**Kick-off: rail-mounted inspection robot**

Operators of tunnels, conveyor roadways and plant rooms send people on daily rounds to look, listen and sniff. They want a robot that hangs under an overhead rail and does the round for them. We plan 200 a year, each with a short track set and a place to recharge unattended.

**Track.** Our I-rail: 60 mm wide, 100 mm high, flanges 8 mm, web 6 mm. Routes have 15 degree slopes and bends of 1.5 m radius.

**Travel.** At least 0.7 m/s. It must hold on a slope without power, stop before the track's ends even if its computer hangs, and not fall if an axle breaks. It needs light and obstacle warning both ways.

**Instruments.** A zoom camera and a thermal camera that look all round without ever turning back, and 90 degrees up and down, at 25 degrees a second or more. They return to a preset view within 0.3 degrees. The zoom camera's side carries another 0.3 kg of customer equipment. Its window must be cleaned without a visit. Also three gases, smoke, sound, temperature and humidity, reported over the site's Wi-Fi.

**Energy.** Five hours between charges at an average of 75 W, nominal 24 V.

**Room.** At most 520 mm long. Nothing may reach more than 530 mm below the rail's underside or sweep wider than 430 mm, whichever way the cameras point. At most 28 kg without track, so that two people can lift it.

**Environment.** Dust, damp and splashing: IP54.

**Cost and making.** A mid-priced product: cost matters, but a stranded robot costs the customer more. We are a small machining and sheet-metal shop. A mould tool has to earn its place at these numbers, and our gear cutting stops at spur and helical teeth.

# The design

## What the route asks

I size for the full 28 kg, a weight of 275 N.

- Slope: 28 × 9.81 × sin 15° = 71 N. Rolling drag adds perhaps 15 N.
- Energy: 75 W × 5 h = 375 Wh.
- Extra equipment, at most 110 mm from the tilt axis: 0.3 × 9.81 × 0.11 m = 0.32 N m.
- Dust matters most. I assume a friction of 0.4 for a dusty tyre, to be tested.

## Getting grip from a light robot

With two driven wheels and gravity alone, the driven pair carries 133 N on the slope and grips with 53 N. That fails against 71 N. So under each wheel a sprung arm presses a roller up against the flange with 120 N. The driven pair then carries 373 N and grips with 149 N, or about 130 N after load shift (an estimate). The same arms keep the carriage from rearing and rolling.

| Choice | Taken | Alternative | Why it loses |
|---|---|---|---|
| Grip | Two driven wheels, pressure rollers | Four driven wheels, gravity only | Grips with 106 N, but the front belts would run into the 240 mm wide battery, and nothing stops rearing |
| | | Rack on the rail | Every metre of route pays for it |
| Motor | In the bay, belts up to the axles | On the axle | The motor is 57 mm square; the space beside the rail is 44.5 mm |
| Body | Wraps round the rail | All below it | The servo drive alone adds 32 mm of depth, and belts run in the dust |
| Head drives | Worm and stepper | Spur or planetary gears | Can be driven backwards, so each axis needs a brake |
| Body ends | Moulded caps | Milled from solid | 3.4 litres of stock for a 3 mm shell, 400 times a year |

## Carriage and drive

The body is 260 mm wide with a 158 mm channel for the rail. Below the deck lie the battery in front and the drive behind. The two horns beside the rail hold belts, control board and servo drive.

A bought 150 W motor gives 0.48 N m. Through 12:1 at 85 % and a wheel radius of 30 mm that is 163 N, at 3000/12 = 250 rpm or 0.78 m/s. Its 1 N m brake holds 400 N at the tread, so the tyres slip first. Each 15 mm belt pulls about 126 N (80 N × 30/19.1).

Each 12 mm axle runs in two 6001 bearings. A wheel load of 189 N, 22 mm from the first bearing, bends it with 4.2 N m, or 24 MPa. In a bend I allow up to 190 N of side scrub, a friction of 1, which raises this to about 58 MPa.

Guide rollers run on the flange's edges. The left pair is fixed and sets the heading; the right pair is on sprung levers, so it follows changes in flange width.

Four stainless lugs stand 3 mm above the flange. With half the weight on it at the flange's edge, 13 mm from its screw, a 4 mm lug would see 137 N × 13 mm / 17 mm³ = 105 MPa across the screw hole at rest, and the 3 mm drop would bend it by about 2 mm. So the lugs are 6 mm thick, which makes 137 × 13 / 39 = 46 MPa at rest.

The drop still takes a lug past the 210 MPa or so at which 304 yields, but it holds. Weight and sprung arm bring 137 N × 3 mm + 120 N × 1.7 mm = 615 N mm. The lug gives way at 210 × 58 mm³ / 13 mm = 940 N, so it bends by 615 / (940 - 137) = 0.8 mm. Its M5 screw sees 940 × 18 / 5 = 3.4 kN and yields at about 6.4 kN. A drop test must confirm this, and a lug that has caught the robot is replaced.

## A head that never turns back

Endless pan means a slip ring, so the spindle is fixed and hollow and the housing turns round it on two 7906 bearings. One hollow shaft carries both pods. Its 10 mm bore lets the 6 mm plug of a pod's cable pass.

Pan and tilt each have a drive of the same kind: a 42 mm stepper, a 2:1 belt and a 60:1 worm, so 0.015 degrees a full step. The 4.4 degree lead angle locks itself. Torque is 0.1 × 120 × 0.38 = 4.6 N m at peak; I rate it at 3 N m. A slip clutch, set to about 5 N m, saves the teeth from a knock. The wheels are bought, because we can't cut throated teeth.

The tilt axis lies 120 mm below the box. Pod corners swing at 106 mm and the wiper's nut at 110 mm, so everything passes under the box.

The customer's equipment is screwed to the outer side of the zoom camera's pod, by four M4 threads 60 × 90 mm apart. They end blind in the shell's screw ports, so they need no seal.

## Pieces and how we make them

| Pieces | Material | Process, and what it asks |
|---|---|---|
| Rail lengths, head housing, pod shells | 6063 | Extruded; grooves and screw ports run the full length |
| Floor, deck, bulkheads, side plates | 6061, 6 to 10 mm | Laser-cut, then milled or drilled; thick enough for tapped edges where needed |
| Covers, channel walls | 5052, 1.5 mm | Laser-cut and bent |
| End caps | PC-ABS | Injection moulded; 1 degree draft, rounded inside corners |
| Pan base | A356 | Sand cast, seats bored |
| Wheel hubs, tyres | 6061, TPU | Turned; tyre moulded over a groove |
| Axles, spindle, tilt shaft | 303 stainless | Turned, key seats milled |
| Worms | 42CrMo4 | Turned, flanks hardened, journals ground |
| Worm brackets, sensor housing, pod faces | 6061 | Milled |
| Shims, lugs, retainers | 304 stainless | Laser-cut |
| Dock saddles and shoes | Acetal, brass | Laser-cut; milled and nickel plated |
| Cable guard | PETG | Printed, without supports |

The plastic caps have a second use: Wi-Fi passes through them, so an aerial sits behind each. Each cap also holds headlamps and an ultrasonic sensor.

## Power, signals and stopping

The 25.2 V, 20 Ah pack holds 504 Wh. Two sprung posts meet brass shoes on the track and charge it at 6 A. Cams under the rail's ends trip limit switches about 150 mm before the buffers; these act on the servo drive, not through the computer. On a dusty descent that is 73 mm short. Cams of 320 mm would trip them 300 mm ahead, but would hold both switches down at once. Two lanes side by side would part them, but leave only 1.6 mm between a cam and the pressure rollers. So a new place for switches and cams has to be worked out. The stop button cuts the drives' supply and closes the brake.

No cable hangs outside the robot. The head's leads go down through the slip ring; each pod's cable flexes in a guarded loop, then runs along the tilt shaft.

## Building and servicing it

The head is built first and hung from the pan base under the welded box. Floor and drive follow, then the deck with its running gear, walls, belts, covers and caps. Pods come late, so their cables can be plugged in before the lids close. Shims and jack screws set the worms. The robot enters at a tapered track end, with that end's buffer and limit cam off. Until they are back it could run out and fall, so that end needs a hand-released catch that lets it in but not out. That need is missed. To be worked out is a catch that the wheels lift on their way in, that stops 28 kg on a 15 degree slope and that leaves room for the buffer.

A wheel must slide 17 mm inward to leave its axle, and the web is only 7 mm away. Changing a wheel therefore means taking the robot off the rail.

## Check against the brief

| Target | Verdict |
|---|---|
| 0.7 m/s | Met: 0.78 m/s |
| 15 degree slope, hold unpowered | Met by calculation; dusty grip to be tested. The curved rail lengths into and out of a slope aren't in the model; their radius has to be worked out, so that a crest clears the lugs and a dip doesn't trip the limit switches |
| 1.5 m bends | Missed until there are curved rail lengths: how to bend the profile, and keep its flange's width within the guide levers' travel, has to be worked out. The carriage clears, about 3 mm at the charging posts; tyre scrub to be tested |
| Stop before the ends | Missed on a dusty 15 degree descent: 0.78² / (2 × (130 - 71)/28) = 145 mm, and 0.1 s × 780 mm/s = 78 mm for an assumed reaction time, make 223 of about 150 mm. Too close to call on the level: 0.78² / (2 × 130/28) = 65 mm and the same 78 mm make 143 mm. The switches must trip 300 mm ahead, and the grip test must confirm that distance |
| No fall with a broken axle | Met by calculation: the drop bends a lug by 0.8 mm, and it holds; drop test to be passed |
| Light and warning both ways | Light met: two headlamps at each end. Warning not shown: the ultrasonic sensors' range must exceed the 223 mm of a dusty stop, and whether their beams cover the head, which hangs lower, has to be worked out |
| All-round view, ±90 degrees, 25 degrees/s | Met for the movement: endless, ±90, 30 degrees/s. Missed for the view steeply up, where the cameras see the carriage above them. Will a slanting view from further along do for the buyer? |
| Preset within 0.3 degrees | Gear play is about 0.1 degrees; to be tested. A lost step or a slipped clutch spoils it until the axis has passed its home switch; how often it must do so has to be worked out |
| 0.3 kg extra | Met: 0.32 of 3 N m, on four blind M4 threads. The equipment must stay within 110 mm of the tilt axis to pass under the box and the pan base's bolts, and within 215 mm of the pan axis to keep to the 430 mm sweep |
| Window cleaned remotely | Met: wiper; result on caked dust to be tested |
| Gases, smoke, sound, climate, Wi-Fi | Met but for the air temperature, which the warm module shifts: its correction has to be worked out and tested |
| Five hours at 75 W | Met: 375 of 504 Wh |
| Unattended charging | Met: 20 Ah at 6 A, 3.3 h plus taper, and longer if the robot stays switched on |
| 520 mm long | Met: 459 mm over the cap covers' screws |
| 530 mm below rail | Met: 474 mm at the worst tilt |
| 430 mm sweep | Met: about 380 mm at the worst tilt |
| 28 kg | Estimated at 25 kg; to be weighed |
| IP54 | To be tested |
| Mid price | Not costed. Before release the parts must be priced, and with them the mould tools for 400 caps and 800 tyres a year |
| Not stranded | Open: with a dead pack or drive the spring brake holds the robot where it is, and the model has no hand release. A release, and a way to fetch the robot, must be added |

Three trade-offs are mine. The head has no encoders, so a lost step shows only when a home vane next passes its switch. The motor can outpull the tyres on a dusty rail, so distance is read on an undriven axle and corrected by tags. The sensor module has no fan and runs warm, so the computer must correct the air temperature.

## What holds up the release

The earlier limit trip, the loading end's catch, the curved rail lengths and the means to free and fetch a stranded robot aren't in the model that follows. All four hold up its release, and so do the drop test, the grip test, the proof of the obstacle warning, the pricing and the buyer's answer on the upward view.

design.py (build123d, millimetres) builds the pieces and their assembly, and ends with product, the parts list, where each made piece names the folder of its shop programs. Its other words: bodies: what moves as one, the first standing still; joins: how the copies of a body hold; joints: a tree, each at 0 in the pose drawn; stops: copies that meet at the end of a range; couples: gears, screws, belts and cables; followers: pushed along until they touch; springs: their two ends; cables: drawn only; order: each copy with the way it comes from, and how far; show: about six seconds of the product at work; stands: false if it is held, hung or bolted down; mounted: what a wall, door or bench holds; yearly: how many are made in a year; spec: the ratings, loads, sizes and flows of such a product; drives: what moves each axis; tools: tool points with their payload; unit: two parts of one bought reducer or screw. Part 1 of 6:

FILE: design.py
"""Rail-mounted inspection robot: a battery carriage on an I-rail, a gas sensor module and a pan-tilt head with two cameras."""
import functools
import math

from build123d import *


# ---------------------------------------------------------------- main sizes
TILT_Z = 61.8  # tilt axis above the pods' lowest corner; head heights count from it
BASE_TOP = 120  # pan flange above the tilt axis
MODULE_H = 72
FLOOR_Z = TILT_Z + BASE_TOP + MODULE_H  # underside of the carriage; carriage and module heights count from it
LOOK_UP = 7
DRAFT = 1
LEAN = math.tan(math.radians(DRAFT))
GASKET_T, GASKET_GAP, FOAM_T, FOAM_GAP, STRIP_W = 1, 0.8, 3, 2, 4  # free and squeezed
SHIM = 0.5  # shims are cut from 0.1 to 1 thick and chosen at assembly
CLEAR = {2.5: 2.9, 3: 3.4, 4: 4.5, 5: 5.5, 6: 6.6, 10: 10.5}  # clearance holes, ISO 273
SINK = 2.24  # countersink over thread size, ISO 10642
SLIP = 0.04  # play of a spigot or a sliding seat, taken off the shaft
BITE = 0.02  # a bearing's seat in aluminium is so much under size, N7

# carriage
BODY_W, BODY_L, BODY_H = 260, 336, 240
PLATE, SHEET, BULKHEAD_T = 6, 1.5, 8
CHANNEL_X, DECK_Z = 79, 115  # half width and floor of the rail channel
COVER_R, COVER_SEAM_X, COVER_LIP = 3.5, 121, 12
WALL_X = CHANNEL_X + SHEET + FOAM_GAP  # inner face of a channel wall
DECK_X = WALL_X + SHEET
WALL_FOOT_X, WALL_SCREW_X, WALL_SCREW_Y = 62, 69, (-153, -72, 72, 153)
BULKHEAD_Y = BODY_L / 2 - BULKHEAD_T / 2
TOE_X, TOE_H, WALL_LIP, WALL_LIP_Z = 72, 4, 8, BODY_H - SHEET - 1  # the foot of the bulkhead's land, and the top flange of a channel wall
TONGUE_RAMP, TONGUE_RAMP_L = 30, 3.5  # the floor's edge leads a cover's foam in
TIE_T, TIE_REACH, TIE_RISE = 1.8, 9, 3.8  # a cable tie's screw eye, and from there to its cable's skin, along and off the face
TIES = {5: [(-58, 60, 90), (-8, 92, -45)], 4: [(-25, 50, -90), (30, 50, 90)], 3: [(72, 40, -60), (-18, 115, 0)]}  # by cable: where it is tied under the deck, and the way to the tie's screw
DECK_SCREW_X, FLOOR_SCREW_X, COVER_SCREW_X = (-30, 0, 30), 115, 92
CORNER_SCREW_Z = (10, 230)  # in the side covers' corners
WINDOW_Y, WINDOW_Z, WINDOW_L, WINDOW_H, PANE_T, PANE_LAP = -84, 190, 48, 36, 2, 4
PILLAR_Y, PILLAR_D = -123, 16
STOP_AT, BUTTON_AT, SOCKET_AT = (18, -148), (-39, -150), (-22, -150)
STOP_PANEL, STOP_WELL = 3, 24  # the stop button takes a panel of 3.5 at most

# end cap
CAP_D, CAP_WALL, CAP_ARC, CAP_R, CAP_EDGE = 54, 3, 480, 24, 5
CAP_ROOT, RIDGE_ROOT, SLIT_ROOT = CAP_WALL / 2, 1, 0.5  # inside corners: between walls, round wells and low ridges, and where there is room for no more
NOTCH_R, BEVEL_Y, BEVEL_X, BEVEL_Z = 8, 38, 15, 8  # the bevel round the channel's mouth
LAMP_X, LAMP_Z, LAMP_L, LAMP_H, LAMP_FLOOR = 68, 80, 76, 34, 24  # headlamp recess
LAMP_EAR, LAMP_NUT, LAMP_LEAD = -32, 26, 0  # along the lamp, outward from its middle
LAMP_EAR_H, LAMP_LEAD_D, CAP_SPACER_D = 17, 6, 8
STRIP_X, STRIP_Z, STRIP_H, STRIP_DEEP, STRIP_CELL = 52, 36, 16, 2.5, 16
STRIP_LEAD_X = 60
CAP_SOCKET_AT, CAP_SOCKET_D, CAP_SOCKET_L, PLUG_BEND, PLUG_ARM = (-15, 88), 16, 19, 21.5, 29  # each cap has one angled M12 plug, at the bulkhead
CAP_BLOCK_AT, CAP_BLOCK_PLUGS, SLIM_PLUG_H = (44, 15), [(x, 5) for x in range(-16, 17, 8)], 7  # the cap's lamps and sensor plug into a block on its floor
AERIAL_AT, AERIAL_LEAD_AT, AERIAL_HOLE = (12, 74), (12, 83), 10  # on the bulkhead
CAP_SCREW_AT = [(x, z) for x in (-105, 105) for z in (15, 226)]
HATCH_W, HATCH_H, HATCH_Z, HATCH_T, HATCH_FLOOR = 44, 54, 74, 9, 48
HATCH_PITCH, HATCH_SCREW_Z, HATCH_EAR, HATCH_EAR_T = 52, 68, 8, 4  # the middle cover's two ears
SONAR_Z, SONAR_D, WELL_D = 16, 16, 8.4

# running gear
RAIL_W, RAIL_H, RAIL_FLANGE, RAIL_WEB, RAIL_Z = 60, 100, 8, 6, 172
RAIL_L, MIDDLE_L, RAIL_GAP, RAIL_START, HANGER_X, HANGER_IN = 450, 600, 1, -195, 18, 80  # a track is two end lengths and as many middle ones as the route needs
TRACK_L = 2 * RAIL_L + MIDDLE_L + 2 * RAIL_GAP
TRAVEL = TRACK_L + 2 * RAIL_START
FISH_L, FISH_H, FISH_T, FISH_Z, FISH_BOLTS = 120, 20, 4, 79, (15, 45)  # fishplates lie on the web, above the tyres; their bolts count from the rail's end
RAIL_DOWEL_X, RAIL_DOWEL_D, RAIL_DOWEL_L = 18, 4, 24  # two dowels line up the running flange at each joint
LEAD_IN, LEAD_IN_L, BUFFER_D, BUFFER_L = 3, 15, 36, 22  # the track's two ends are tapered for the rollers
WHEEL_D, WHEEL_W, WHEEL_X, WHEEL_Y, HUB_D = 60, 20, 10, 120, 50
AXLE_Z = RAIL_Z + RAIL_FLANGE + WHEEL_D / 2
BUFFER_Y = (-WHEEL_Y - (WHEEL_D + BUFFER_D) / 2, WHEEL_Y + (WHEEL_D + BUFFER_D) / 2 + TRAVEL)
SIDE_X, SIDE_T, TOWER_W, TOWER_Z = 38, 10, 54, 230  # side plate; its towers pass under the dock's shoes
LEDGE_Y, SADDLE_Y, SADDLE_Z = 76, 46, 140
SIDE_MID = SIDE_X + SIDE_T / 2
SIDE_SCREW_Y, SIDE_DOWEL_Y = (-132, -70, 70, 132), (-102, 102)
SIDE_DOWEL_D, SIDE_DOWEL_DEEP, SIDE_SLOT_L = 5, 9, 7  # one dowel places a side plate; the other stands in a slot and only aims it
AXLE_D, AXLE_END, AXLE_KEYS, WHEEL_KEY_L, WASHER_D, WASHER_T = 12, 125, (24, 97), 12, 18, 5
HOUSING_D, HOUSING_FLANGE, HOUSING_PCD, HOUSING_L = 34, 52, 43, 47
WALL_HOLE, WALL_GRIP = 37, 33.2  # a grommet seals each housing in the channel's wall
SPACER_D, SPACER_L, COLLAR_L, WHEEL_COLLAR_L, PULLEY_L = 16.5, 29, 3, 6, 26
OUTER_BEARING_X = SIDE_X + 8 + SPACER_L
PULLEY_X = OUTER_BEARING_X + 8 + COLLAR_L
BELT_X = PULLEY_X + 9.5
LUG_Y, LUG_W, LUG_Z, LUG_T, LUG_REACH, LUG_TAIL = 86.8, 12, 183, 6, 27, 7
GUIDE_D, GUIDE_T, GUIDE_BAR, GUIDE_SCREW_Y = 30, 10, 8, 22  # a guide roller stands in a window under each axle; the left ones are fixed
GUIDE_GIVE = 0.1  # of the tread, under its load
GUIDE_X, GUIDE_Z, GUIDE_WINDOW = (RAIL_W + GUIDE_D) / 2 - GUIDE_GIVE, RAIL_Z - 4, (33, 156, 183)  # its stud; the window's width, sill and head
LEVER_X, LEVER_L, LEVER_EYE, LEVER_IN, LEVER_OUT = 55.5, 36, 6.5, 1.5, 2.5  # the right ones ride on sprung levers, which swing so many degrees in and out
GUIDE_STOP_L = 16  # shoulder of the screw whose head stops a lever, between its pivot and its roller
GUIDE_POST_D, LEVER_WASHER_T, GUIDE_SPRING_D, GUIDE_SPRING_L, GUIDE_WIRE = 12, 1.6, 9, 15, 1.2
ARM_L, ARM_W, ARM_T, ARM_TAIL, ARM_PLAY = 40, 16, 11.8, 22, 0.1  # a sprung arm presses a roller up against the rail under each wheel
ROLLER_D, SPRING_D, SPRING_POCKET, POST_WIRE = 26, 8, 3, 0.8
PRESS_Y, PRESS_Z = WHEEL_Y - ARM_L, RAIL_Z - ROLLER_D / 2  # pivot of a pressure arm
ARM_RISE, ARM_GAP, ARM_STOP_AT, ARM_STOP_D = 2.5, 0.5, 18, 6  # degrees up until its tail meets a pin, and its way down to the spring seat's rim
ARM_STOP_Z = PRESS_Z - ((ARM_W + ARM_STOP_D) / 2 + ARM_STOP_AT * math.sin(math.radians(ARM_RISE))) / math.cos(math.radians(ARM_RISE))
SEAT_X = SIDE_X - ARM_PLAY - ARM_T / 2
PRESS_SPRING_L, PRESS_WIRE, SEAT_D, SEAT_BORE = 28, 1.5, 11, 8.5
SEAT_H = PRESS_Z - ARM_W / 2 - ARM_GAP - DECK_Z
SEAT_FLOOR = SEAT_H + ARM_GAP + SPRING_POCKET - PRESS_SPRING_L
ARM_DIP = math.degrees(ARM_GAP / (ARM_L + SEAT_D / 2))
POST_X, POST_Y, POST_Z, POST_D, POST_H, TIP_D, TIP_H, POST_STROKE = 45, -162, 164, 15, 53, 12, 20, 8
ANGLE_W, ANGLE_H, ANGLE_T, ANGLE_SCREW_Z, POST_FLOOR, POST_SPRING_L = 25, 30, 3, 140, 15, 28
POST_THREAD, POST_FLATS, POST_PLAY, POST_WASHER_H = 12, 10.5, 0.2, 0.7  # M12 x 1 with two flats, in a double-D hole

# charging dock and position tag on the rail
DOCK_AT, DOCK_PRESS, DOCK_PITCH, DOCK_BAR, DOCK_T = TRAVEL / 2, 4, 40, 8, 10  # travel at the dock, how far it presses the posts in, and its two saddles
SHOE_L, SHOE_W, SHOE_H, SHOE_RISE, SHOE_RAMP = 120, 10, 15, 8, 15  # the flat between the ramps is 60 long
SHOE_TERMINAL, LUG_RING_T, LUG_RING_L, LOCK_WASHER_T, SLEEVE_D, M4_WASHER_T = 34, 0.8, 18, 0.9, 6, 0.8  # a lead's ring lies on the shoe itself; metal sleeves pass the saddles
DOCK_Y, SHOE_Z = POST_Y + DOCK_AT, POST_Z + POST_H + TIP_H - DOCK_PRESS
DOCK_BOX_Y, DOCK_BOX_H, TAG_D, TAG_T, TAG_PLAY = DOCK_Y + 70, 22, 20, 3, 0.2

# travel drive and power
MAIN_BELT = dict(pitch=5, teeth=90, n1=24, n2=24, width=15, back=1.17, land=0.57, deep=1.9)  # HTD 5M
BELT_SLACK = 0.5  # the pulleys stand so much closer than the belt's length asks, and the idler takes it up
CROSS_Z = AXLE_Z - MAIN_BELT["pitch"] * (MAIN_BELT["teeth"] - MAIN_BELT["n1"]) / 2 + BELT_SLACK
BRACKET_X, BRACKET_T, BRACKET_Y, BRACKET_SCREW_Y, BRACKET_TOP_Y = 66, 10, (74, 151), (104, 132), (84, 144)
CROSS_SHOULDER = BRACKET_X + BRACKET_T - 6.5
IDLER_D, IDLER_Z, IDLER_PUSH, IDLER_TRAVEL = 28, 88, 7.5, 12.5
IDLER_FREE = WHEEL_Y - MAIN_BELT["n1"] * MAIN_BELT["pitch"] / (2 * math.pi) - MAIN_BELT["back"] - IDLER_D / 2  # where it touches a straight belt
IDLER_Y = IDLER_FREE + IDLER_PUSH
MAIN_BELT.update(slack=BELT_SLACK, idlers=[((IDLER_Z - CROSS_Z, IDLER_Y - WHEEL_Y), -IDLER_D / 2 - MAIN_BELT["back"])])
REDUCER_FOOT = PLATE + SHIM - CROSS_Z
REDUCER_FEET = [(x, WHEEL_Y + y) for x in (-22, 22) for y in (-24, 24)]
BATTERY_W, BATTERY_L, BATTERY_H, BATTERY_Y = 240, 96, 96, -62
STRAP_X, STRAP_W, STRAP_FOOT = 72, 20, 16
STRAP_SCREW = BATTERY_L / 2 + 11
CONTACTOR_AT, FUSE_AT, CONVERTER_AT, UNIT_EARS, UNIT_EAR_T = (55, 24), (53, 64), (-57, 34), 22, 3
HARNESS_AT, HARNESS_D = (-47, 76), 24
READER_Y, READER_H, LIMIT_Y = 0, 44, (-92, 92)
CAM_L, CAM_W, CAM_T, CAM_RAMP, CAM_OVER, CAM_SCREW_Y = 170, 12, 4, 30, 12, (25, 85, 145)  # a cam trips its switch 150 before the buffer
CAM_ENDS = [(LIMIT_Y[0] - CAM_OVER, 1), (LIMIT_Y[1] + TRAVEL + CAM_OVER, -1)]  # its square end, and the way from there to its ramp
LIMIT_GAP, LIMIT_STROKE = 1, 4.5  # from a free plunger to the rail, and all its stroke; it trips at 1.5
DECK_LEADS = [(24, -140), (-24, -140), (-10, -138), (-8, 38), (8, 38)]  # posts, front limit switch, tag reader, rear limit switch
CONTROL_L, CONTROL_W, CONTROL_Y, CONTROL_Z, BOARD_T, BOARD_EDGE, STANDOFF = 150, 90, -12, 176, 1.6, 5, 8
SERVO_Y, SERVO_Z, SERVO_HOLES = 16, 176, (96, 56)
GAUGE_PITCH, GAUGE_STANDOFF, ENCODER_DROP = 46, 30, 30

# sensor module
MODULE_W, BOX_FRONT, BOX_BACK, BOX_T = 170, -57, 162, 2
BOX_H, NOSE_H = MODULE_H - FOAM_GAP, MODULE_H - 1
BOX_POST_AT, BOX_POST_D = [(s * x, y) for s in (-1, 1) for x, y in ((74, -42), (60, 151))], 10
FRAME_D, NOSE_D, EAR_T, FACE_T = 31, 38, 4, 3
WAIST_X, WAIST_H, SCOOP_H, SCOOP_R = 69, 36, 64, 8
ROOM_W, ROOM_H, ROOM_R, FACE_SEAL_W, CELL_W = 128, 64, 7.5, 2.5, 26
FRAME_SCREW_AT, EAR_SCREW_X = [(x, y) for x in (-72, 72) for y in (-20, 20)], 78
FACE_SCREW_AT = [(x, y) for x in (-72, 72) for y in (-27.5, 27.5)]
CELL_PITCH, CELL_ROW, CELL_SQUARE, MIC_D = 32.5, 15, 20, 6
GAS_AT = [(k * CELL_PITCH, CELL_ROW) for k in (-1.5, -0.5, 0.5, 1.5)]
MIC_AT, PROBE_AT = (-1.5 * CELL_PITCH, CELL_ROW - CELL_PITCH), (1.5 * CELL_PITCH, CELL_ROW - CELL_PITCH)
SENSOR_L, SENSOR_W, SENSOR_Z, SENSOR_LEAD_X = 100, 40, -32, 56.5
COMPUTER_Y, COMPUTER_EARS, RADIO_AT = 104, (128, 60), (52, 6)

# pan base and head
BASE_W, BASE_L, BASE_FLANGE, BASE_BOLTS, BASE_BODY, BASE_H, BASE_R, BASE_DRAFT, RIB_X, RIB_OUT = 132, 114, 5, (116, 92), 103, 27, 14, 2, 27, 4.5
HEAD_W, HEAD_L, HEAD_LOW, HEAD_TOP, HEAD_WALL, HEAD_R = 116, 104, -43, 78, 7, 4
HEAD_MID, HEAD_H = (HEAD_LOW + HEAD_TOP) / 2, HEAD_TOP - HEAD_LOW
LID_T, LID_SEAT, LID_NOTCH = 12, 4, 6  # head cover
HEAD_SCREW_AT = [(x, s * (HEAD_H - HEAD_WALL) / 2) for x in (-25, 25) for s in (-1, 1)] + [(s * (HEAD_W - HEAD_WALL) / 2, z) for s in (-1, 1) for z in (-48, 48)]
SLOT_X, SLOT_Z, HEAD_BOARD_L = (-26, 48), -33, 104  # grooves for the head board
HEAD_BOARD_W = SLOT_X[1] - SLOT_X[0] - 0.6

# pan and tilt drives
MODULE, WHEEL_TEETH, WORM_D, GEAR_W, BACKLASH, PRESSURE = 1, 60, 13, 8, 0.05, 20
WORM_LEAD = math.pi * MODULE  # a lead angle of 4.4 degrees
CENTRES = (MODULE * WHEEL_TEETH + WORM_D) / 2
WORM_L, WORM_FRONT, WORM_REAR, WORM_END = 22, -21, 35.5, 60  # thread, the two shoulders and the tip
EAR_W, EAR_SCREW, MOTOR_Y, MOTOR_PLATE_T = 24, 8.5, 41, 3
BRACKET_BACK, WORM_SEAT = HEAD_W / 2 - HEAD_WALL - SHIM - CENTRES, 16 - BITE / 2
WORM_SCREW_Y, WORM_SCREW_HOLE, WORM_JACK_AT = (-14, 26), 5.5, [(11, -24.5), (11, 36.5)]  # a bracket slides 0.75 up or down on its screws, and two jacks in the head's top place it
WHEEL_TIP_D = 63.5  # over the horns of the throat
HEAD_BELT = dict(pitch=2, teeth=75, n1=16, n2=32, width=6, back=0.38, land=0.25, deep=0.7)  # GT2
MOTOR_IN, MOTOR_HOLES, HEAD_PULLEY_Y = 31, 31, 46  # NEMA 17
LINING_D, LINING_T, DISC_H, THRUST_T, TAB_T = 44, 1, 2.6, 1.5, 1.25  # slip clutches: friction disc, disc springs, keyed thrust washer and tab washer
WHEEL_WEB, WHEEL_RECESS_D, NECK_AT, NECK_L = 5, 47.5, 1.8, 2.5  # the springs lie in a recess of the wheel; the thread's relief counts from its floor
TAB_W, TAB_DEEP, NUT_D, NUT_H, NUT_SLOT = 5, 2.7, 45, 7, 5  # groove and slots for a KM6 nut with its MB6 washer, DIN 981 and DIN 5406
PAN_Z, PAN_VANE_Z, PAN_KEY_Z = 57, 65, 71  # middle of the pan wheel, underside of the vane, middle of the key
PAN_WEB = PAN_Z + GEAR_W / 2 - WHEEL_WEB
PAN_NECK = PAN_WEB - NECK_AT
SPINDLE_D, SPINDLE_BORE, SPINDLE_TOP, THREAD_END, SPINDLE_PCD = 30, 22, 113, 43, 41
CLIP_SHAFT, CLIP_GROOVE, CLIP_SLOT, CLIP_T, CLIP_EDGE = 28, 26.6, 1.6, 1.5, 2.1  # a circlip under the nut is the head's second hold, DIN 471
SPINDLE_END = THREAD_END - CLIP_SLOT - CLIP_EDGE
PAN_BEARING_Z, PAN_BORE, PAN_PCD, PAN_SEAL = (79, 98), 68, 77, (60, 80, 8)
RING_PCD, RING_END, ROTOR_D, ROTOR_FLATS = 38, 32, 14, 8
FORK_T, FORK_PLAY, FORK_SCREW_Y = 6, 0.2, (-41, -31)
SHAFT_D, SHAFT_BORE, SHAFT_MID, SHAFT_END = 20, 10, 23.5, 78
CLUTCH_X, TILT_VANE_X, LEAD_SLOT_X, LEAD_SLOT = -28, 28, 42, (15, 9)
CARTRIDGE_D, CARTRIDGE_FLANGE, CARTRIDGE_T, CARTRIDGE_PCD, STOP_R, TILT_STOP = 38, 66, 6.5, 54, 19.5, 93
FLANGE_D, FLANGE_T, FLANGE_PCD, FLANGE_PILOT = 54, 6, 40, 28
TILT_SEAL, FLANGE_KEY, DOG_HOLE, DOG_DEEP = (25, 32, 4), (3, 10), 3.3, 2  # the seal runs on the flange's sleeve; holes for the flange's dog-point screws
GUARD_X, GUARD_T, GUARD_TOP, GUARD_FRONT, GUARD_BACK, GUARD_SCREW_AT = 35, 1.6, 31.2, -51, 39, [(-45, 25.5), (34, 25.5)]  # the pods' cables flex in a pocket of their own
LOOP_PITCH, LOOP_TIE_Y, LOOP_LOW, LOOP_FRONT, LOOP_HIGH, POD_LEAD_D = 4.2, -14, -17, -42, 27, 4

# pods
POD_X, POD_W, POD_H, POD_R, SHELL_L, POD_END_T, POD_WALL = 115, 88, 102, 6, 168, 8, 3
POD_SCREW_AT = [(x, y) for x in (-38, 38) for y in (-45, 45)]
KIT_HOLES = (60, 90)  # threads for the customer's equipment, along and up the camera shell's outer side
POD_PAD, POD_FLOOR, TRAY_T, TRAY_W, TRAY_L = 7, 6, 5, 44, 152
GROOVE_Z, OVAL_Y, OVAL_L, OVAL_W, LABEL_Y, LABEL, VENT_AT = (-8, -20), (-28, 58), 36, 12, 10, (50, 48), (13, -10)
GLASS_AT, GLASS_D, GLASS_RIM, RETAINER_PCD = (4, -10), 47, 53, 62
SPOT_X, SPOT_Y, SPOT_D, EYE_Y, EYE_D = 17, 32, 14, 39, 9
WIPER_AT, WIPER_L, WIPER_W, WIPER_LEAN, WIPER_Z = (-29, -28), 65, 8, 3, 13
WIPER_SWEEP, WIPER_T, WIPER_PRESS, WIPER_SADDLE = 100, 0.6, 0.5, 8  # the arm is a leaf of 2 N/mm, and presses the blade's saddle with 1 N
WIPER_MOUTH, WIPER_RAMP = 5.8, 30  # the lead-in that takes the shaft's O-ring into its bush
LENS_D, LENS_MOUTH, LENS_THROAT, LENS_BACK, LENS_PCD, LENS_SCREW_PCD = 60, 55, 26, 16, 66, 40
ZOOM_HOLES = [(GLASS_AT[0] + x, y) for x in (-12, 12) for y in (-62, -4)]
CORE_HOLES = [(x, y) for x in (-15, 15) for y in (-42, -16)]
HEATER_Y, TERMINAL_Y, CORE_SPACER, SPOT_BACK, EYE_BACK = 36, 69, 18, 6, 4

# plugs, each in the coordinates of its unit or board
PLUG_H, CONTACTOR_H, FUSE_H, CONVERTER_H, COMPUTER_H, RADIO_H, TERMINAL_H = 8, 42, 24, 26, 34, 24, 8
BATTERY_PLUGS = {"load": (24, BATTERY_L / 2, 86), "plus": (24, -BATTERY_L / 2, 69), "minus": (-24, -BATTERY_L / 2, 69), "data": (-100, -BATTERY_L / 2, 69)}
DOCK_PLUGS, ROUND_PLUG_X, ROUND_PLUG_H = {"plus": (9, -7), "minus": (-9, -7), "charger": (0, 7)}, 17, 10
FUSE_PLUGS = {"battery": (-11, 0), "drives": (0, 0), "control": (11, 0)}
CONTACTOR_PLUGS = {"coil": (-8, -8), "fuse": (-8, 8), "head": (8, -8), "servo": (8, 8)}
CONVERTER_PLUGS = {"in": (-13, 0), "out": (13, 0)}
SERVO_PLUGS = {name: (x, -35, 16) for name, x in (("encoder", -16), ("bus", -2), ("supply", 12), ("motor", 28), ("brake", 42))}
MOTOR_PLUGS = {"motor": (28.5, -76, 7), "brake": (0, -105, 27), "encoder": (21, -120, 0)}
COMPUTER_PLUGS = {"supply": (-43, -32), "control": (-50, -22), "sensors": (-26, -32), "head": (0, -32), "radio": (40, -32)}
RADIO_PLUGS = {"computer": (-14, 0), "front": (4, -8), "rear": (4, 8)}
CONTROL_PLUGS = {
    "supply": (-58, -37), "converter": (-46, -37), "coil": (-36, -37), "servo": (-25, -37), "rear limit": (-14, -37), "gauge": (-4, -37), "front limit": (7, -37), "stop": (17, -37),
    "power": (27, -37), "service": (38, -37), "battery": (49, -37), "computer": (-42, -25), "reader": (-27, -25), "encoder": (52, -25), "front cap": (68, 2), "rear cap": (-68, 2)}
SENSOR_PLUGS = {"computer": (-34, 0), "gas 1": (-33, 14), "gas 2": (-11, 14), "gas 3": (11, 14), "gas 4": (33, 14), "microphone": (-33, -14), "probe": (33, -14)}
HEAD_PLUGS = {"ring": (-30, 36), "pan": (-5.5, 22), "tilt": (16, -26), "pan switch": (-16, 46), "camera": (24, 34), "thermal": (30.5, 34)}

X, Y, Z = Vector(1, 0, 0), Vector(0, 1, 0), Vector(0, 0, 1)
ON, UNDER = (Align.CENTER, Align.CENTER, Align.MIN), (Align.CENTER, Align.CENTER, Align.MAX)
CUT = Mode.SUBTRACT
SIDES = (1, -1)


# ---------------------------------------------------------------- features
def frame(origin, way, across=None):
    return Plane(origin, x_dir=across, z_dir=way).location


def facing(way, points):
    return [frame(p, way) for p in points]


def level(spots, z):
    return [(x, y, z) for x, y in spots]


def circle(d, count, start=45, about=(0, 0)):
    turns = [math.radians(start + 360 * k / count) for k in range(count)]
    return [(about[0] + d / 2 * math.cos(t), about[1] + d / 2 * math.sin(t)) for t in turns]


def grid(length, width, about=(0, 0)):
    return [(about[0] + a * length / 2, about[1] + b * width / 2) for a in (-1, 1) for b in (-1, 1)]


def drill(way, points, d, depth, sink=0, recess=None):
    """Holes in a face that looks along way, with a countersink or lead-in of diameter sink, or a counterbore (d, depth)."""
    with Locations(*facing(way, points)):
        Cylinder(d / 2, depth, align=UNDER, mode=CUT)
        if sink:
            Cone(d / 2, sink / 2, (sink - d) / 2, align=UNDER, mode=CUT)
        if recess:
            Cylinder(recess[0] / 2, recess[1], align=UNDER, mode=CUT)


def countersink(way, points, thread, depth):
    drill(way, points, CLEAR[thread], depth, sink=SINK * thread)


def block(xs, ys, zs, mode=Mode.ADD):
    with Locations((sum(xs) / 2, sum(ys) / 2, sum(zs) / 2)):
        Box(abs(xs[1] - xs[0]), abs(ys[1] - ys[0]), abs(zs[1] - zs[0]), mode=mode)


def rod(d, low, high, mode=Mode.ADD, at=(0, 0)):
    with Locations((*at, low)):
        Cylinder(d / 2, high - low, align=ON, mode=mode)


def section(points, edge=0.5):
    """Half section (radius, height[, chamfer]) of a turned piece, anticlockwise; square outside corners get a chamfer."""
    corners = []
    for before, here, after in zip(points[-1:] + points, points, points[1:] + points[:1]):
        corner, size = Vector(here[:2]), here[2] if len(here) > 2 else edge
        come, go = corner - Vector(before[:2]), Vector(after[:2]) - corner
        roomy = len(here) > 2 or min(come.length, go.length) > 2 * size + 0.15
        if size and here[0] and roomy and come.cross(go).Z > 0 and abs(come.dot(go)) < 1e-6:
            corners += [corner - come.normalized() * size, corner + go.normalized() * size]
        else:
            corners.append(corner)
    with BuildSketch(Plane.XZ) as half:
        Polygon(*corners, align=None)
    return half.sketch


def folded(plane, points, t, r):
    """Section of a bent sheet t thick with inside radius r; points follow one face, and the metal lies to their left."""
    path = [Vector(p) for p in points]
    ways = [(b - a).normalized() for a, b in zip(path, path[1:])]
    lefts = [Z.cross(w) * t for w in ways]
    other = [path[0] + lefts[0], *(p + a + b for p, a, b in zip(path[1:], lefts, lefts[1:])), path[-1] + lefts[-1]]
    with BuildSketch() as strip:
        Polygon(*path, *other[::-1], align=None)
        for k, (a, b) in enumerate(zip(ways, ways[1:]), 1):
            inside, outside = (other[k], path[k]) if a.cross(b).Z > 0 else (path[k], other[k])
            fillet(strip.vertices().sort_by_distance(outside)[0], r + t)
            fillet(strip.vertices().sort_by_distance(inside)[0], r)
    return plane * strip.sketch


def keyseat(z, length, width, radius, depth, side=1):
    """Pocket for a DIN 6885 key or a washer's tab in a shaft along z, on its +x or -x side."""
    with BuildSketch(Plane.YZ.offset(side * (radius - depth))) as seat:
        with Locations((0, z)):
            SlotOverall(length, width, rotation=90)
    extrude(seat.sketch, amount=depth + 1, dir=X * side, mode=CUT)


def keyway(width, reach, low, high):
    block((0, reach), (-width / 2, width / 2), (low, high), CUT)


def tube(bore, d, length, edge=0.5):
    with BuildPart() as ring:
        revolve(section([(bore / 2, 0), (d / 2, 0), (d / 2, length), (bore / 2, length)], edge), Axis.Z)
    return ring.part


def plate(length, width, t, r, holes=(), d=0):
    with BuildPart() as flat:
        with BuildSketch():
            RectangleRounded(length, width, r)
        extrude(amount=t)
        if holes:
            drill(Z, level(holes, t), d, t)
    return flat.part


# ---------------------------------------------------------------- carriage frame and covers
def ears(about, along_x=True):
    return [(about[0] + s * UNIT_EARS * along_x, about[1] + s * UNIT_EARS * (not along_x)) for s in SIDES]


PILLAR_AT = [(0, PILLAR_Y)]
BRACKET_FEET = [(s * (BRACKET_X + BRACKET_T / 2), y) for s in SIDES for y in BRACKET_SCREW_Y]
BRACKET_TOPS = [(s * (BRACKET_X + BRACKET_T / 2), y) for s in SIDES for y in BRACKET_TOP_Y]
BULKHEAD_FEET = grid(2 * FLOOR_SCREW_X, 2 * BULKHEAD_Y)
STRAP_FEET = grid(2 * STRAP_X, 2 * STRAP_SCREW, (0, BATTERY_Y))
UNIT_FEET = ears(CONTACTOR_AT) + ears(FUSE_AT) + ears(CONVERTER_AT, False)
SIDE_FEET = [(s * SIDE_MID, y) for s in SIDES for y in SIDE_SCREW_Y]
SIDE_DOWELS = [(s * SIDE_MID, y) for s in SIDES for y in SIDE_DOWEL_Y]
SEAT_FEET = [(s * SEAT_X, e * WHEEL_Y) for e in (-1, 1) for s in SIDES]
WALL_FEET = [(s * WALL_SCREW_X, y) for s in SIDES for y in WALL_SCREW_Y]
DECK_ENDS = [(x, s * BULKHEAD_Y) for s in SIDES for x in DECK_SCREW_X]
DECK_UNIT_FEET = [p for y in (READER_Y, *LIMIT_Y) for p in ears((0, y))]
LEVER_FEET = [(LEVER_X, e * (WHEEL_Y - LEVER_L)) for e in (-1, 1)]
TIE_FEET = {d: [circle(2 * TIE_REACH + d, 1, way, at)[0] for *at, way in spots] for d, spots in TIES.items()}


def make_floor_plate():
    half, under = BODY_W / 2 - SHEET - 0.5, SHEET + FOAM_GAP
    with BuildPart() as floor:
        block((-half, half), (-BODY_L / 2, BODY_L / 2), (0, PLATE))
        with BuildSketch(Plane.XZ):  # rebates for the covers' lips, each with its lead-in
            rebate = [(COVER_SEAM_X - 0.3, 0), (half, 0), (half, under + TONGUE_RAMP_L * math.tan(math.radians(TONGUE_RAMP))), (half - TONGUE_RAMP_L, under), (COVER_SEAM_X - 0.3, under)]
            for s in SIDES:
                Polygon(*[(s * x, z) for x, z in rebate[::s]], align=None)
        extrude(amount=BODY_L / 2, both=True, mode=CUT)
        countersink(-Z, level(PILLAR_AT + BRACKET_FEET, 0), 5, PLATE)
        drill(Z, level(REDUCER_FEET, PLATE), CLEAR[6], PLATE)  # wide, so that the reducer finds its place on the shaft
        countersink(-Z, level(BULKHEAD_FEET, 0), 3, PLATE)
        countersink(Z, level(BOX_POST_AT, PLATE), 5, PLATE)
        drill(Z, level(STRAP_FEET + UNIT_FEET, PLATE), 4, PLATE)  # M4
        drill(Z, level([HARNESS_AT], PLATE), HARNESS_D, PLATE)
        drill(Z, level([STOP_AT], PLATE), 16.2, PLATE, recess=(STOP_WELL, PLATE - STOP_PANEL))
        drill(Z, level([BUTTON_AT, SOCKET_AT], PLATE), 12.2, PLATE)
    return floor.part


def make_bulkhead():
    """End frame, flat; x across, y up as in the carriage, z outward. Its lands back the cap's rim all along the rail channel."""
    half, top, bay, slot, lip = BODY_W / 2 - SHEET, BODY_H - SHEET, DECK_Z - PLATE, DECK_Z + 0.1, BODY_H - COVER_LIP
    side = [(half, PLATE), (half, top), (WALL_X, top), (WALL_X, lip + 2), (WALL_X - SHEET, lip + 2), (WALL_X - SHEET, lip - 0.5), (CHANNEL_X, lip - 0.5),
            (CHANNEL_X, DECK_Z + 2 * TOE_H), (CHANNEL_X - TOE_H, DECK_Z + TOE_H), (TOE_X, DECK_Z + TOE_H), (TOE_X, slot), (DECK_X + 0.1, slot), (DECK_X + 0.1, bay)]
    with BuildPart() as bulkhead:
        with BuildSketch(Plane.XY.offset(-BULKHEAD_T / 2)) as outline:
            Polygon(*side, *[(-x, y) for x, y in side[::-1]], align=None)
            fillet(outline.vertices().group_by(Axis.Y)[-1], COVER_R + 0.5)
            with Locations((0, 57)):
                RectangleRounded(220, 66, 10, mode=CUT)
            with Locations((0, 76)):  # tongue for the cap's socket and the aerial
                RectangleRounded(62, 46, 5)
            with Locations((0, PLATE)):  # room for the panel nuts and the ultrasonic sensor
                RectangleRounded(110, 60, 6, mode=CUT)
            with Locations(*[(s * 104, 160) for s in SIDES]):
                RectangleRounded(20, 104, 9, mode=CUT)
        extrude(amount=BULKHEAD_T)
        block((-DECK_X, DECK_X), (DECK_Z, top), (-BULKHEAD_T / 2, 0), CUT)
        drill(Z, level([CAP_SOCKET_AT], BULKHEAD_T / 2), CAP_SOCKET_D + 0.2, BULKHEAD_T)
        drill(Z, level([AERIAL_LEAD_AT], BULKHEAD_T / 2), AERIAL_HOLE, BULKHEAD_T)
        drill(Z, level(CAP_SCREW_AT, BULKHEAD_T / 2), 4, BULKHEAD_T)  # M4
        drill(Y, [(x, bay, 0) for x in DECK_SCREW_X], 4, 13)  # M4
        drill(Y, [(s * COVER_SCREW_X, top, 0) for s in SIDES], 4, 11.5)  # M4
        for s in SIDES:
            drill(X * s, [(s * half, z, 0) for z in CORNER_SCREW_Z], 3, 9)  # M3
        drill(-Y, [(s * FLOOR_SCREW_X, PLATE, 0) for s in SIDES], 3, 8.5)  # M3
    return bulkhead.part


def make_deck():
    with BuildPart() as deck:
        block((-DECK_X, DECK_X), (-BODY_L / 2, BODY_L / 2), (-PLATE, 0))
        countersink(Z, level(PILLAR_AT + BRACKET_TOPS, 0), 5, PLATE)
        drill(Z, level(DECK_ENDS + SEAT_FEET, 0), CLEAR[4], PLATE)
        drill(Z, level(SIDE_FEET + LEVER_FEET, 0), CLEAR[5], PLATE)
        drill(Z, level(SIDE_DOWELS, 0), SIDE_DOWEL_D, PLATE)  # H7
        drill(Z, level(WALL_FEET + DECK_UNIT_FEET + sum(TIE_FEET.values(), []), 0), 4, PLATE)  # M4
        drill(Z, level(DECK_LEADS, 0), 8, PLATE)
    return deck.part


def spacer_post(d, length):
    with BuildPart() as post:
        revolve(section([(0, 0), (d / 2, 0), (d / 2, length), (0, length)]), Axis.Z)
        drill(Z, [(0, 0, length)], 5, 14)  # M5
        drill(-Z, [(0, 0, 0)], 5, 14)  # M5
    return post.part


def make_pillar():
    return spacer_post(PILLAR_D, DECK_Z - 2 * PLATE)


def side_cover(window):
    half = BODY_W / 2
    with BuildPart() as cover:
        outside = [(COVER_SEAM_X, 0), (half, 0), (half, BODY_H), (CHANNEL_X, BODY_H), (CHANNEL_X, BODY_H - COVER_LIP)]
        extrude(folded(Plane.XZ, outside, SHEET, COVER_R), amount=BODY_L / 2, both=True)
        drill(Z, [(COVER_SCREW_X, s * BULKHEAD_Y, BODY_H) for s in SIDES], CLEAR[4], SHEET)
        drill(X, [(half, s * BULKHEAD_Y, z) for s in SIDES for z in CORNER_SCREW_Z], CLEAR[3], SHEET)
        if window:
            with BuildSketch(Plane.YZ.offset(half)):
                with Locations((WINDOW_Y, WINDOW_Z)):
                    RectangleRounded(WINDOW_L, WINDOW_H, 1)
            extrude(amount=-SHEET, mode=CUT)
    return cover.part


def make_right_cover():
    return side_cover(True)


def make_left_cover():
    return side_cover(False)


def make_side_window():
    return plate(WINDOW_L + 2 * PANE_LAP, WINDOW_H + 2 * PANE_LAP, PANE_T, 2)


CONTROL_HOLES = grid(CONTROL_L - 2 * BOARD_EDGE, CONTROL_W - 2 * BOARD_EDGE)
CONTROL_FEET = [(CONTROL_Y + y, CONTROL_Z + z) for y, z in CONTROL_HOLES]
SERVO_FEET = grid(*SERVO_HOLES, (SERVO_Y, SERVO_Z))
GAUGE_FEET = [(WINDOW_Y, WINDOW_Z + s * GAUGE_PITCH / 2) for s in SIDES]
ENCODER_FEET = [(-WHEEL_Y + s * 8, AXLE_Z - ENCODER_DROP) for s in SIDES]


def channel_wall(side, screws, standoffs=()):
    """The bend of its top flange is the lead-in for the cover's foam.."""
    inside = [(side * x, z) for x, z in ((WALL_X + WALL_LIP, WALL_LIP_Z), (WALL_X, WALL_LIP_Z), (WALL_X, DECK_Z + SHEET), (WALL_FOOT_X, DECK_Z + SHEET))]
    with BuildPart() as wall:
        extrude(folded(Plane.XZ, inside[::side], SHEET, SHEET), amount=BULKHEAD_Y, both=True)
        for e in SIDES:  # the flange stops short of the bulkheads
            block((0, side * BODY_W), (e * (BODY_L / 2 - BULKHEAD_T - 0.2), e * BODY_L), (WALL_LIP_Z - 2 * SHEET, BODY_H), CUT)
        drill(Z, [(side * WALL_SCREW_X, y, DECK_Z + SHEET) for y in WALL_SCREW_Y], CLEAR[4], SHEET)
        drill(-X * side, [(side * WALL_X, s * WHEEL_Y, AXLE_Z) for s in SIDES], WALL_HOLE, SHEET)
        drill(-X * side, [(side * WALL_X, *p) for p in screws], CLEAR[3], SHEET)
        if standoffs:
            drill(-X * side, [(side * WALL_X, *p) for p in standoffs], 4.2, SHEET)
    return wall.part


def make_right_wall():
    return channel_wall(1, SERVO_FEET + GAUGE_FEET)


def make_left_wall():
    return channel_wall(-1, ENCODER_FEET, CONTROL_FEET)


HATCH_SCREW_AT, HATCH_SEAT = [(s * HATCH_PITCH / 2, HATCH_SCREW_Z) for s in SIDES], HATCH_FLOOR + HATCH_T - HATCH_EAR_T


def cap_plan(inset):
    """The cap from above, inset from its skin: a flat arc in front, round corners and drafted sides."""
    half, r, arc = BODY_W / 2 - inset, CAP_R - inset, CAP_ARC - inset
    with BuildSketch() as plan:
        Polygon((half, 0), (-half, 0), (-half + 2 * CAP_D * LEAN, -2 * CAP_D), (half - 2 * CAP_D * LEAN, -2 * CAP_D), align=None)
        with Locations((0, CAP_ARC - CAP_D)):
            Circle(arc, mode=Mode.INTERSECT)
        fillet([v for v in plan.vertices() if v.Y < -1 and abs(v.X) > 1], r)
    return plan.sketch


def drafted(spots, width, height, r, start, end, foot=0):
    """Lofted prisms along -y, width x height at start, that widen with the draft toward the front; foot rounds their edges at start."""
    grow = 2 * (end - start) * LEAN
    with BuildPart() as prisms:
        for spot in spots:
            for depth, more in ((start, 0), (end, grow)):
                with BuildSketch(Plane.XZ.offset(depth)):
                    with Locations(spot):
                        RectangleRounded(width + more, height + more, r + more / 2)
            loft(ruled=True)
        if foot:
            fillet(prisms.edges().group_by(Axis.Y)[-1], foot)
    return prisms.part


@functools.cache
def cap_strips(inset):
    """The two bands, from the seam round the corners, in which the strip lamps lie."""
    with BuildPart() as bands:
        add(drafted([(s * (STRIP_X + 50), STRIP_Z) for s in SIDES], 100 + 2 * inset, STRIP_H + 2 * inset, 1 + inset, -1, CAP_D + 1))
        extrude(cap_plan(STRIP_DEEP + inset), amount=BODY_H, mode=CUT)
        if not inset:
            fillet([e for e in bands.edges(Select.NEW) if e.center().Y < -1], SLIT_ROOT)
    return bands.part


def cap_wells(inset):
    """The four wells for the cap's screws."""
    r, deep = WELL_D / 2 + inset * 0.7, CAP_D + 2
    with BuildPart() as wells:
        with Locations(*facing(-Y, [(x, inset - CAP_WALL, z) for x, z in CAP_SCREW_AT])):
            Cone(r, r + deep * LEAN, deep, align=ON)
        if not inset:
            fillet(wells.edges().group_by(Axis.Y)[-1], SLIT_ROOT)
    return wells.part


@functools.cache
def cap_body(inset):
    """The skin (inset 0) or the room inside it (inset = wall)."""
    far, low, high = CAP_D + 2, inset, BODY_H - inset
    roots = lambda: [e for e in body.edges(Select.NEW) if e.center().Y < -1]  # where the last feature meets the wall, without the rim
    with BuildPart() as body:
        extrude(cap_plan(inset), amount=BODY_H)
        with BuildSketch(Plane.YZ):
            Polygon((0, low), (0, high), (-far, high - far * LEAN), (-far, low + far * LEAN), align=None)
        extrude(amount=BODY_W, both=True, mode=Mode.INTERSECT)
        fillet([e for e in body.edges() if e.bounding_box().size.Z < 2 and e.center().Y < -1], CAP_EDGE - inset)
        for depth, wider, lower in ((0, 0, 0), (BEVEL_Y, BEVEL_Y * LEAN, BEVEL_Y * LEAN), (far, BEVEL_X, BEVEL_Z)):  # the rail channel
            with BuildSketch(Plane.XZ.offset(depth - inset / 3 * (depth == BEVEL_Y))):
                with Locations((0, DECK_Z - inset - lower)):
                    RectangleRounded(2 * (CHANNEL_X + inset + wider), BODY_H, NOTCH_R + inset + lower, align=(Align.CENTER, Align.MIN))
        loft(ruled=True, mode=CUT)
        if inset:
            fillet(roots(), CAP_ROOT)
        for recess, root in (
            (drafted([(s * LAMP_X, LAMP_Z) for s in SIDES], LAMP_L + 2 * inset, LAMP_H + 2 * inset, 5 + inset, LAMP_FLOOR - inset, far, CAP_ROOT + inset), CAP_ROOT),
            (drafted([(0, HATCH_Z)], HATCH_W + 0.6 + 2 * inset, HATCH_H + 0.6 + 2 * inset, 3.3 + inset, HATCH_FLOOR - inset, far, CAP_ROOT + inset), SLIT_ROOT),
            (cap_wells(inset), RIDGE_ROOT),
            (cap_strips(inset), RIDGE_ROOT),
        ):
            add(recess, mode=CUT)
            if inset:
                fillet(roots(), root)
        if inset:
            with Locations(*facing(-Y, [(x, 12.5 - HATCH_SEAT, z) for x, z in HATCH_SCREW_AT])):  # bosses for the middle cover's screws
                Cone(3.5, 3.5 + 15 * LEAN, 15, align=ON, mode=CUT)
        else:
            drill(-Y, [(0, -far, SONAR_Z)], SONAR_D + 4, 3)
            for x, z in HATCH_SCREW_AT:  # seats for that cover's ears
                block((x - 5, x + 5), (-far, -HATCH_SEAT), (z - HATCH_EAR / 2 - 2.5, z + HATCH_EAR / 2 + 2.5), CUT)
    return body.part


@functools.cache
def cap_holes():
    """What goes through the cap's wall, or into its bosses."""
    with BuildPart() as pins:
        for d, depth, length, spots in (
            (CLEAR[4], 0, CAP_WALL + 1, CAP_SCREW_AT),
            (CLEAR[3], LAMP_FLOOR - CAP_WALL, CAP_WALL + 1, [(s * (LAMP_X + x), LAMP_Z) for s in SIDES for x in (LAMP_EAR, LAMP_NUT)]),
            (LAMP_LEAD_D, LAMP_FLOOR - CAP_WALL, CAP_WALL + 1, [(s * (LAMP_X + LAMP_LEAD), LAMP_Z) for s in SIDES]),
            (2.8, HATCH_SEAT - 10, 11, HATCH_SCREW_AT),
            (LAMP_LEAD_D, CAP_D - 11, 10, [(s * STRIP_LEAD_X, STRIP_Z) for s in SIDES]),
            (SONAR_D + 0.3, CAP_D - 4, 5, [(0, SONAR_Z)]),
        ):
            with Locations(*facing(-Y, [(x, -depth, z) for x, z in spots])):
                Cylinder(d / 2, length, align=ON)
    return pins.part


def make_end_cap():
    with BuildPart() as cap:
        add(cap_body(0))
        add(cap_body(CAP_WALL), mode=CUT)
        add(cap_holes(), mode=CUT)
    return cap.part


def make_cap_gasket():
    with BuildPart() as gasket:
        with BuildSketch() as rim:
            Rectangle(BODY_W, BODY_H, align=(Align.CENTER, Align.MIN))
            with Locations((0, DECK_Z)):
                RectangleRounded(2 * CHANNEL_X, BODY_H, NOTCH_R, align=(Align.CENTER, Align.MIN), mode=CUT)
            fillet([v for v in rim.vertices() if v.Y < 1 or v.Y > BODY_H - 1], CAP_EDGE)
            add(offset(rim.sketch, -8, mode=Mode.PRIVATE), mode=CUT)
            for x, z in CAP_SCREW_AT:
                SlotCenterPoint((x, z + math.copysign(2, z - DECK_Z)), (x, z), 16)
            with Locations(*CAP_SCREW_AT):
                Circle(CAP_SPACER_D / 2, mode=CUT)
        extrude(amount=FOAM_T)
    return gasket.part


def make_lamp_gasket():
    with BuildPart() as gasket:
        add(plate(LAMP_L - 4, 26, GASKET_T, 5, [(LAMP_EAR, 0), (LAMP_NUT, 0)], CLEAR[3]))
        drill(Z, [(LAMP_LEAD, 0, GASKET_T)], LAMP_LEAD_D, GASKET_T)
    return gasket.part


def make_cap_cover():
    low = HATCH_SCREW_Z - HATCH_Z
    with BuildPart() as cover:
        add(plate(HATCH_W, HATCH_H, HATCH_T - HATCH_EAR_T, 3))
        with BuildSketch(Plane.XY.offset(HATCH_T - HATCH_EAR_T)) as front:
            RectangleRounded(HATCH_W, HATCH_H, 3)
            with Locations((0, low)):
                SlotCenterToCenter(HATCH_PITCH, HATCH_EAR)
            fillet([v for v in front.vertices() if abs(abs(v.X) - HATCH_W / 2) < 0.01 and abs(v.Y - low) < HATCH_EAR], 2.1)
        extrude(amount=HATCH_EAR_T)
        chamfer(cover.edges().group_by(Axis.Z)[-1], 0.5)
        chamfer(cover.edges().group_by(Axis.Z)[0], CAP_ROOT)  # clears the round foot of its recess
        drill(Z, [(x, low, HATCH_T) for x, _ in HATCH_SCREW_AT], 3.8, HATCH_EAR_T)
    return cover.part

def make_battery_strap():
    half, top = BATTERY_L / 2 + 2, BATTERY_H + FOAM_GAP
    with BuildPart() as strap:
        under = [(-half - STRAP_FOOT, 0), (-half, 0), (-half, top), (half, top), (half, 0), (half + STRAP_FOOT, 0)]
        extrude(folded(Plane.YZ, under, SHEET, SHEET), amount=STRAP_W / 2, both=True)
        drill(Z, [(0, s * STRAP_SCREW, SHEET) for s in SIDES], CLEAR[4], SHEET)
    return strap.part


# ---------------------------------------------------------------- running gear
def make_side_plate():
    """Flat; x along the rail and y up as in the carriage."""
    end, inner, (wide, sill, head) = WHEEL_Y + TOWER_W / 2, WHEEL_Y - TOWER_W / 2, GUIDE_WINDOW
    half = [(end, DECK_Z), (end, TOWER_Z), (inner, TOWER_Z), (inner, LUG_Z), (LEDGE_Y, LUG_Z), (SADDLE_Y, SADDLE_Z)]
    with BuildPart() as side:
        with BuildSketch(Plane.XY.offset(-SIDE_T / 2)) as outline:
            Polygon(*half, *[(-x, y) for x, y in half[::-1]], align=None)
            fillet(outline.vertices().group_by(Axis.Y)[-1] + outline.vertices().group_by(Axis.Y)[1], 3)
            with Locations(*[(s * WHEEL_Y, (sill + head) / 2) for s in SIDES]):
                RectangleRounded(wide, head - sill, 2, mode=CUT)
        extrude(amount=SIDE_T)
        for s in SIDES:
            drill(Z, [(s * WHEEL_Y, AXLE_Z, SIDE_T / 2)], HOUSING_D, SIDE_T, sink=HOUSING_D + 1)  # H7
            drill(Z, level(circle(HOUSING_PCD, 4, about=(s * WHEEL_Y, AXLE_Z)), SIDE_T / 2), 4, SIDE_T)  # M4
            drill(Z, [(s * WHEEL_Y + e * GUIDE_SCREW_Y, GUIDE_Z - GUIDE_T / 2, SIDE_T / 2) for e in SIDES], 4, SIDE_T)  # M4
            drill(Z, [(s * PRESS_Y, PRESS_Z, SIDE_T / 2)], 5, SIDE_T)  # M5
            drill(Z, [(s * (PRESS_Y - ARM_STOP_AT), ARM_STOP_Z, SIDE_T / 2)], ARM_STOP_D, SIDE_T)  # H7
            drill(X * s, [(s * end, ANGLE_SCREW_Z, 0)], 4, 12)  # M4
            drill(Y, [(s * LUG_Y, LUG_Z, 0)], 5, 14)  # M5
        drill(-Y, [(y, DECK_Z, 0) for y in SIDE_SCREW_Y], 5, 14)  # M5
        drill(-Y, [(SIDE_DOWEL_Y[0], DECK_Z, 0)], SIDE_DOWEL_D, SIDE_DOWEL_DEEP)  # H7
        with BuildSketch(Plane.XZ.offset(-DECK_Z)):
            with Locations((SIDE_DOWEL_Y[1], 0)):
                SlotOverall(SIDE_SLOT_L, SIDE_DOWEL_D + SLIP)
        extrude(amount=-SIDE_DOWEL_DEEP, mode=CUT)
    return side.part


def make_axle_housing():  # seats for two 6001
    r, seat = (HOUSING_D - SLIP) / 2, (28 - BITE) / 2
    with BuildPart() as housing:
        revolve(section([(seat, 0), (r, 0), (r, SIDE_T), (HOUSING_FLANGE / 2, SIDE_T), (HOUSING_FLANGE / 2, SIDE_T + 5), (r, SIDE_T + 5), (r, HOUSING_L), (seat, HOUSING_L),
                         (seat, 8 + SPACER_L), (12, 8 + SPACER_L), (12, 8), (seat, 8)]), Axis.Z)
        drill(Z, level(circle(HOUSING_PCD, 4), SIDE_T + 5), CLEAR[4], 5)
        for s in SIDES:  # flats, level with the tower's top
            block((s * (TOWER_Z - AXLE_Z), s * HOUSING_FLANGE), (-HOUSING_FLANGE, HOUSING_FLANGE), (0, HOUSING_L), CUT)
    return housing.part


def threaded_end(way):
    """From the 12 seat over a relief to the end of the M10 thread, on axles and cross shaft."""
    seat = PULLEY_X + PULLEY_L - 3.5
    points = [(AXLE_D / 2 - 0.005, seat, 0.3), (3.9, seat), (3.9, seat + 3), (5, seat + 3, 0), (5, AXLE_END, 1), (0, AXLE_END)]
    return [(p[0], way * p[1], *p[2:]) for p in points][::way]


def make_axle():
    with BuildPart() as axle:
        revolve(section([(0, WHEEL_X + WASHER_T), (AXLE_D / 2 - 0.005, WHEEL_X + WASHER_T), *threaded_end(1)]), Axis.Z)
        drill(-Z, [(0, 0, WHEEL_X + WASHER_T)], 5, 14)  # M5
        for z, length in zip(AXLE_KEYS, (WHEEL_KEY_L, 16)):
            keyseat(z, length, 4, AXLE_D / 2, 2.5)
    return axle.part


def make_wheel_washer():
    """A spanner from above undoes its screw."""
    return tube(CLEAR[5], WASHER_D, WASHER_T, 0.3)


TYRE_KEY = [(HUB_D / 2, 7, 0), (HUB_D / 2 - 1, 7, 0), (HUB_D / 2 - 1, 13, 0), (HUB_D / 2, 13, 0)]  # the groove that keeps the tyre on


def make_wheel_hub():
    length, well = SIDE_X - WHEEL_COLLAR_L - WHEEL_X, WASHER_D / 2 + 0.2
    with BuildPart() as hub:
        revolve(section([(well, 0), (HUB_D / 2, 0, 0), *TYRE_KEY, (HUB_D / 2, WHEEL_W, 0), (11, WHEEL_W), (11, length), (AXLE_D / 2, length), (AXLE_D / 2, WASHER_T), (well, WASHER_T)]), Axis.Z)
        keyway(4, 7.8, 0, length)
    return hub.part


def make_tyre():
    with BuildPart() as tyre:
        with BuildSketch(Plane.XZ) as tread:
            Polygon((HUB_D / 2, 0), (WHEEL_D / 2, 0), (WHEEL_D / 2, WHEEL_W), (HUB_D / 2, WHEEL_W), *[p[:2] for p in TYRE_KEY[::-1]], align=None)
            fillet(tread.vertices().group_by(Axis.X)[-1], 4)
        revolve(axis=Axis.Z)
    return tyre.part


def make_axle_spacer():
    return tube(AXLE_D + 0.2, SPACER_D, SPACER_L, 0.3)


def make_axle_collar():
    return tube(AXLE_D + 0.2, SPACER_D, COLLAR_L, 0.3)


def make_wheel_collar():
    return tube(AXLE_D + 0.2, SPACER_D, WHEEL_COLLAR_L, 0.3)


def make_shaft_spacer():
    return tube(AXLE_D + 0.2, SPACER_D, PULLEY_X - CROSS_SHOULDER - 8, 0.3)


def make_cross_shaft():
    r = AXLE_D / 2 - 0.005
    with BuildPart() as shaft:
        revolve(section([*threaded_end(-1), (r, -CROSS_SHOULDER), (6.99, -CROSS_SHOULDER, 0.3), (6.99, CROSS_SHOULDER, 0.3), (r, CROSS_SHOULDER), *threaded_end(1)]), Axis.Z)
        for s in SIDES:
            keyseat(s * AXLE_KEYS[1], 16, 4, AXLE_D / 2, 2.5)
        keyseat(0, 25, 5, 7, 3)
    return shaft.part
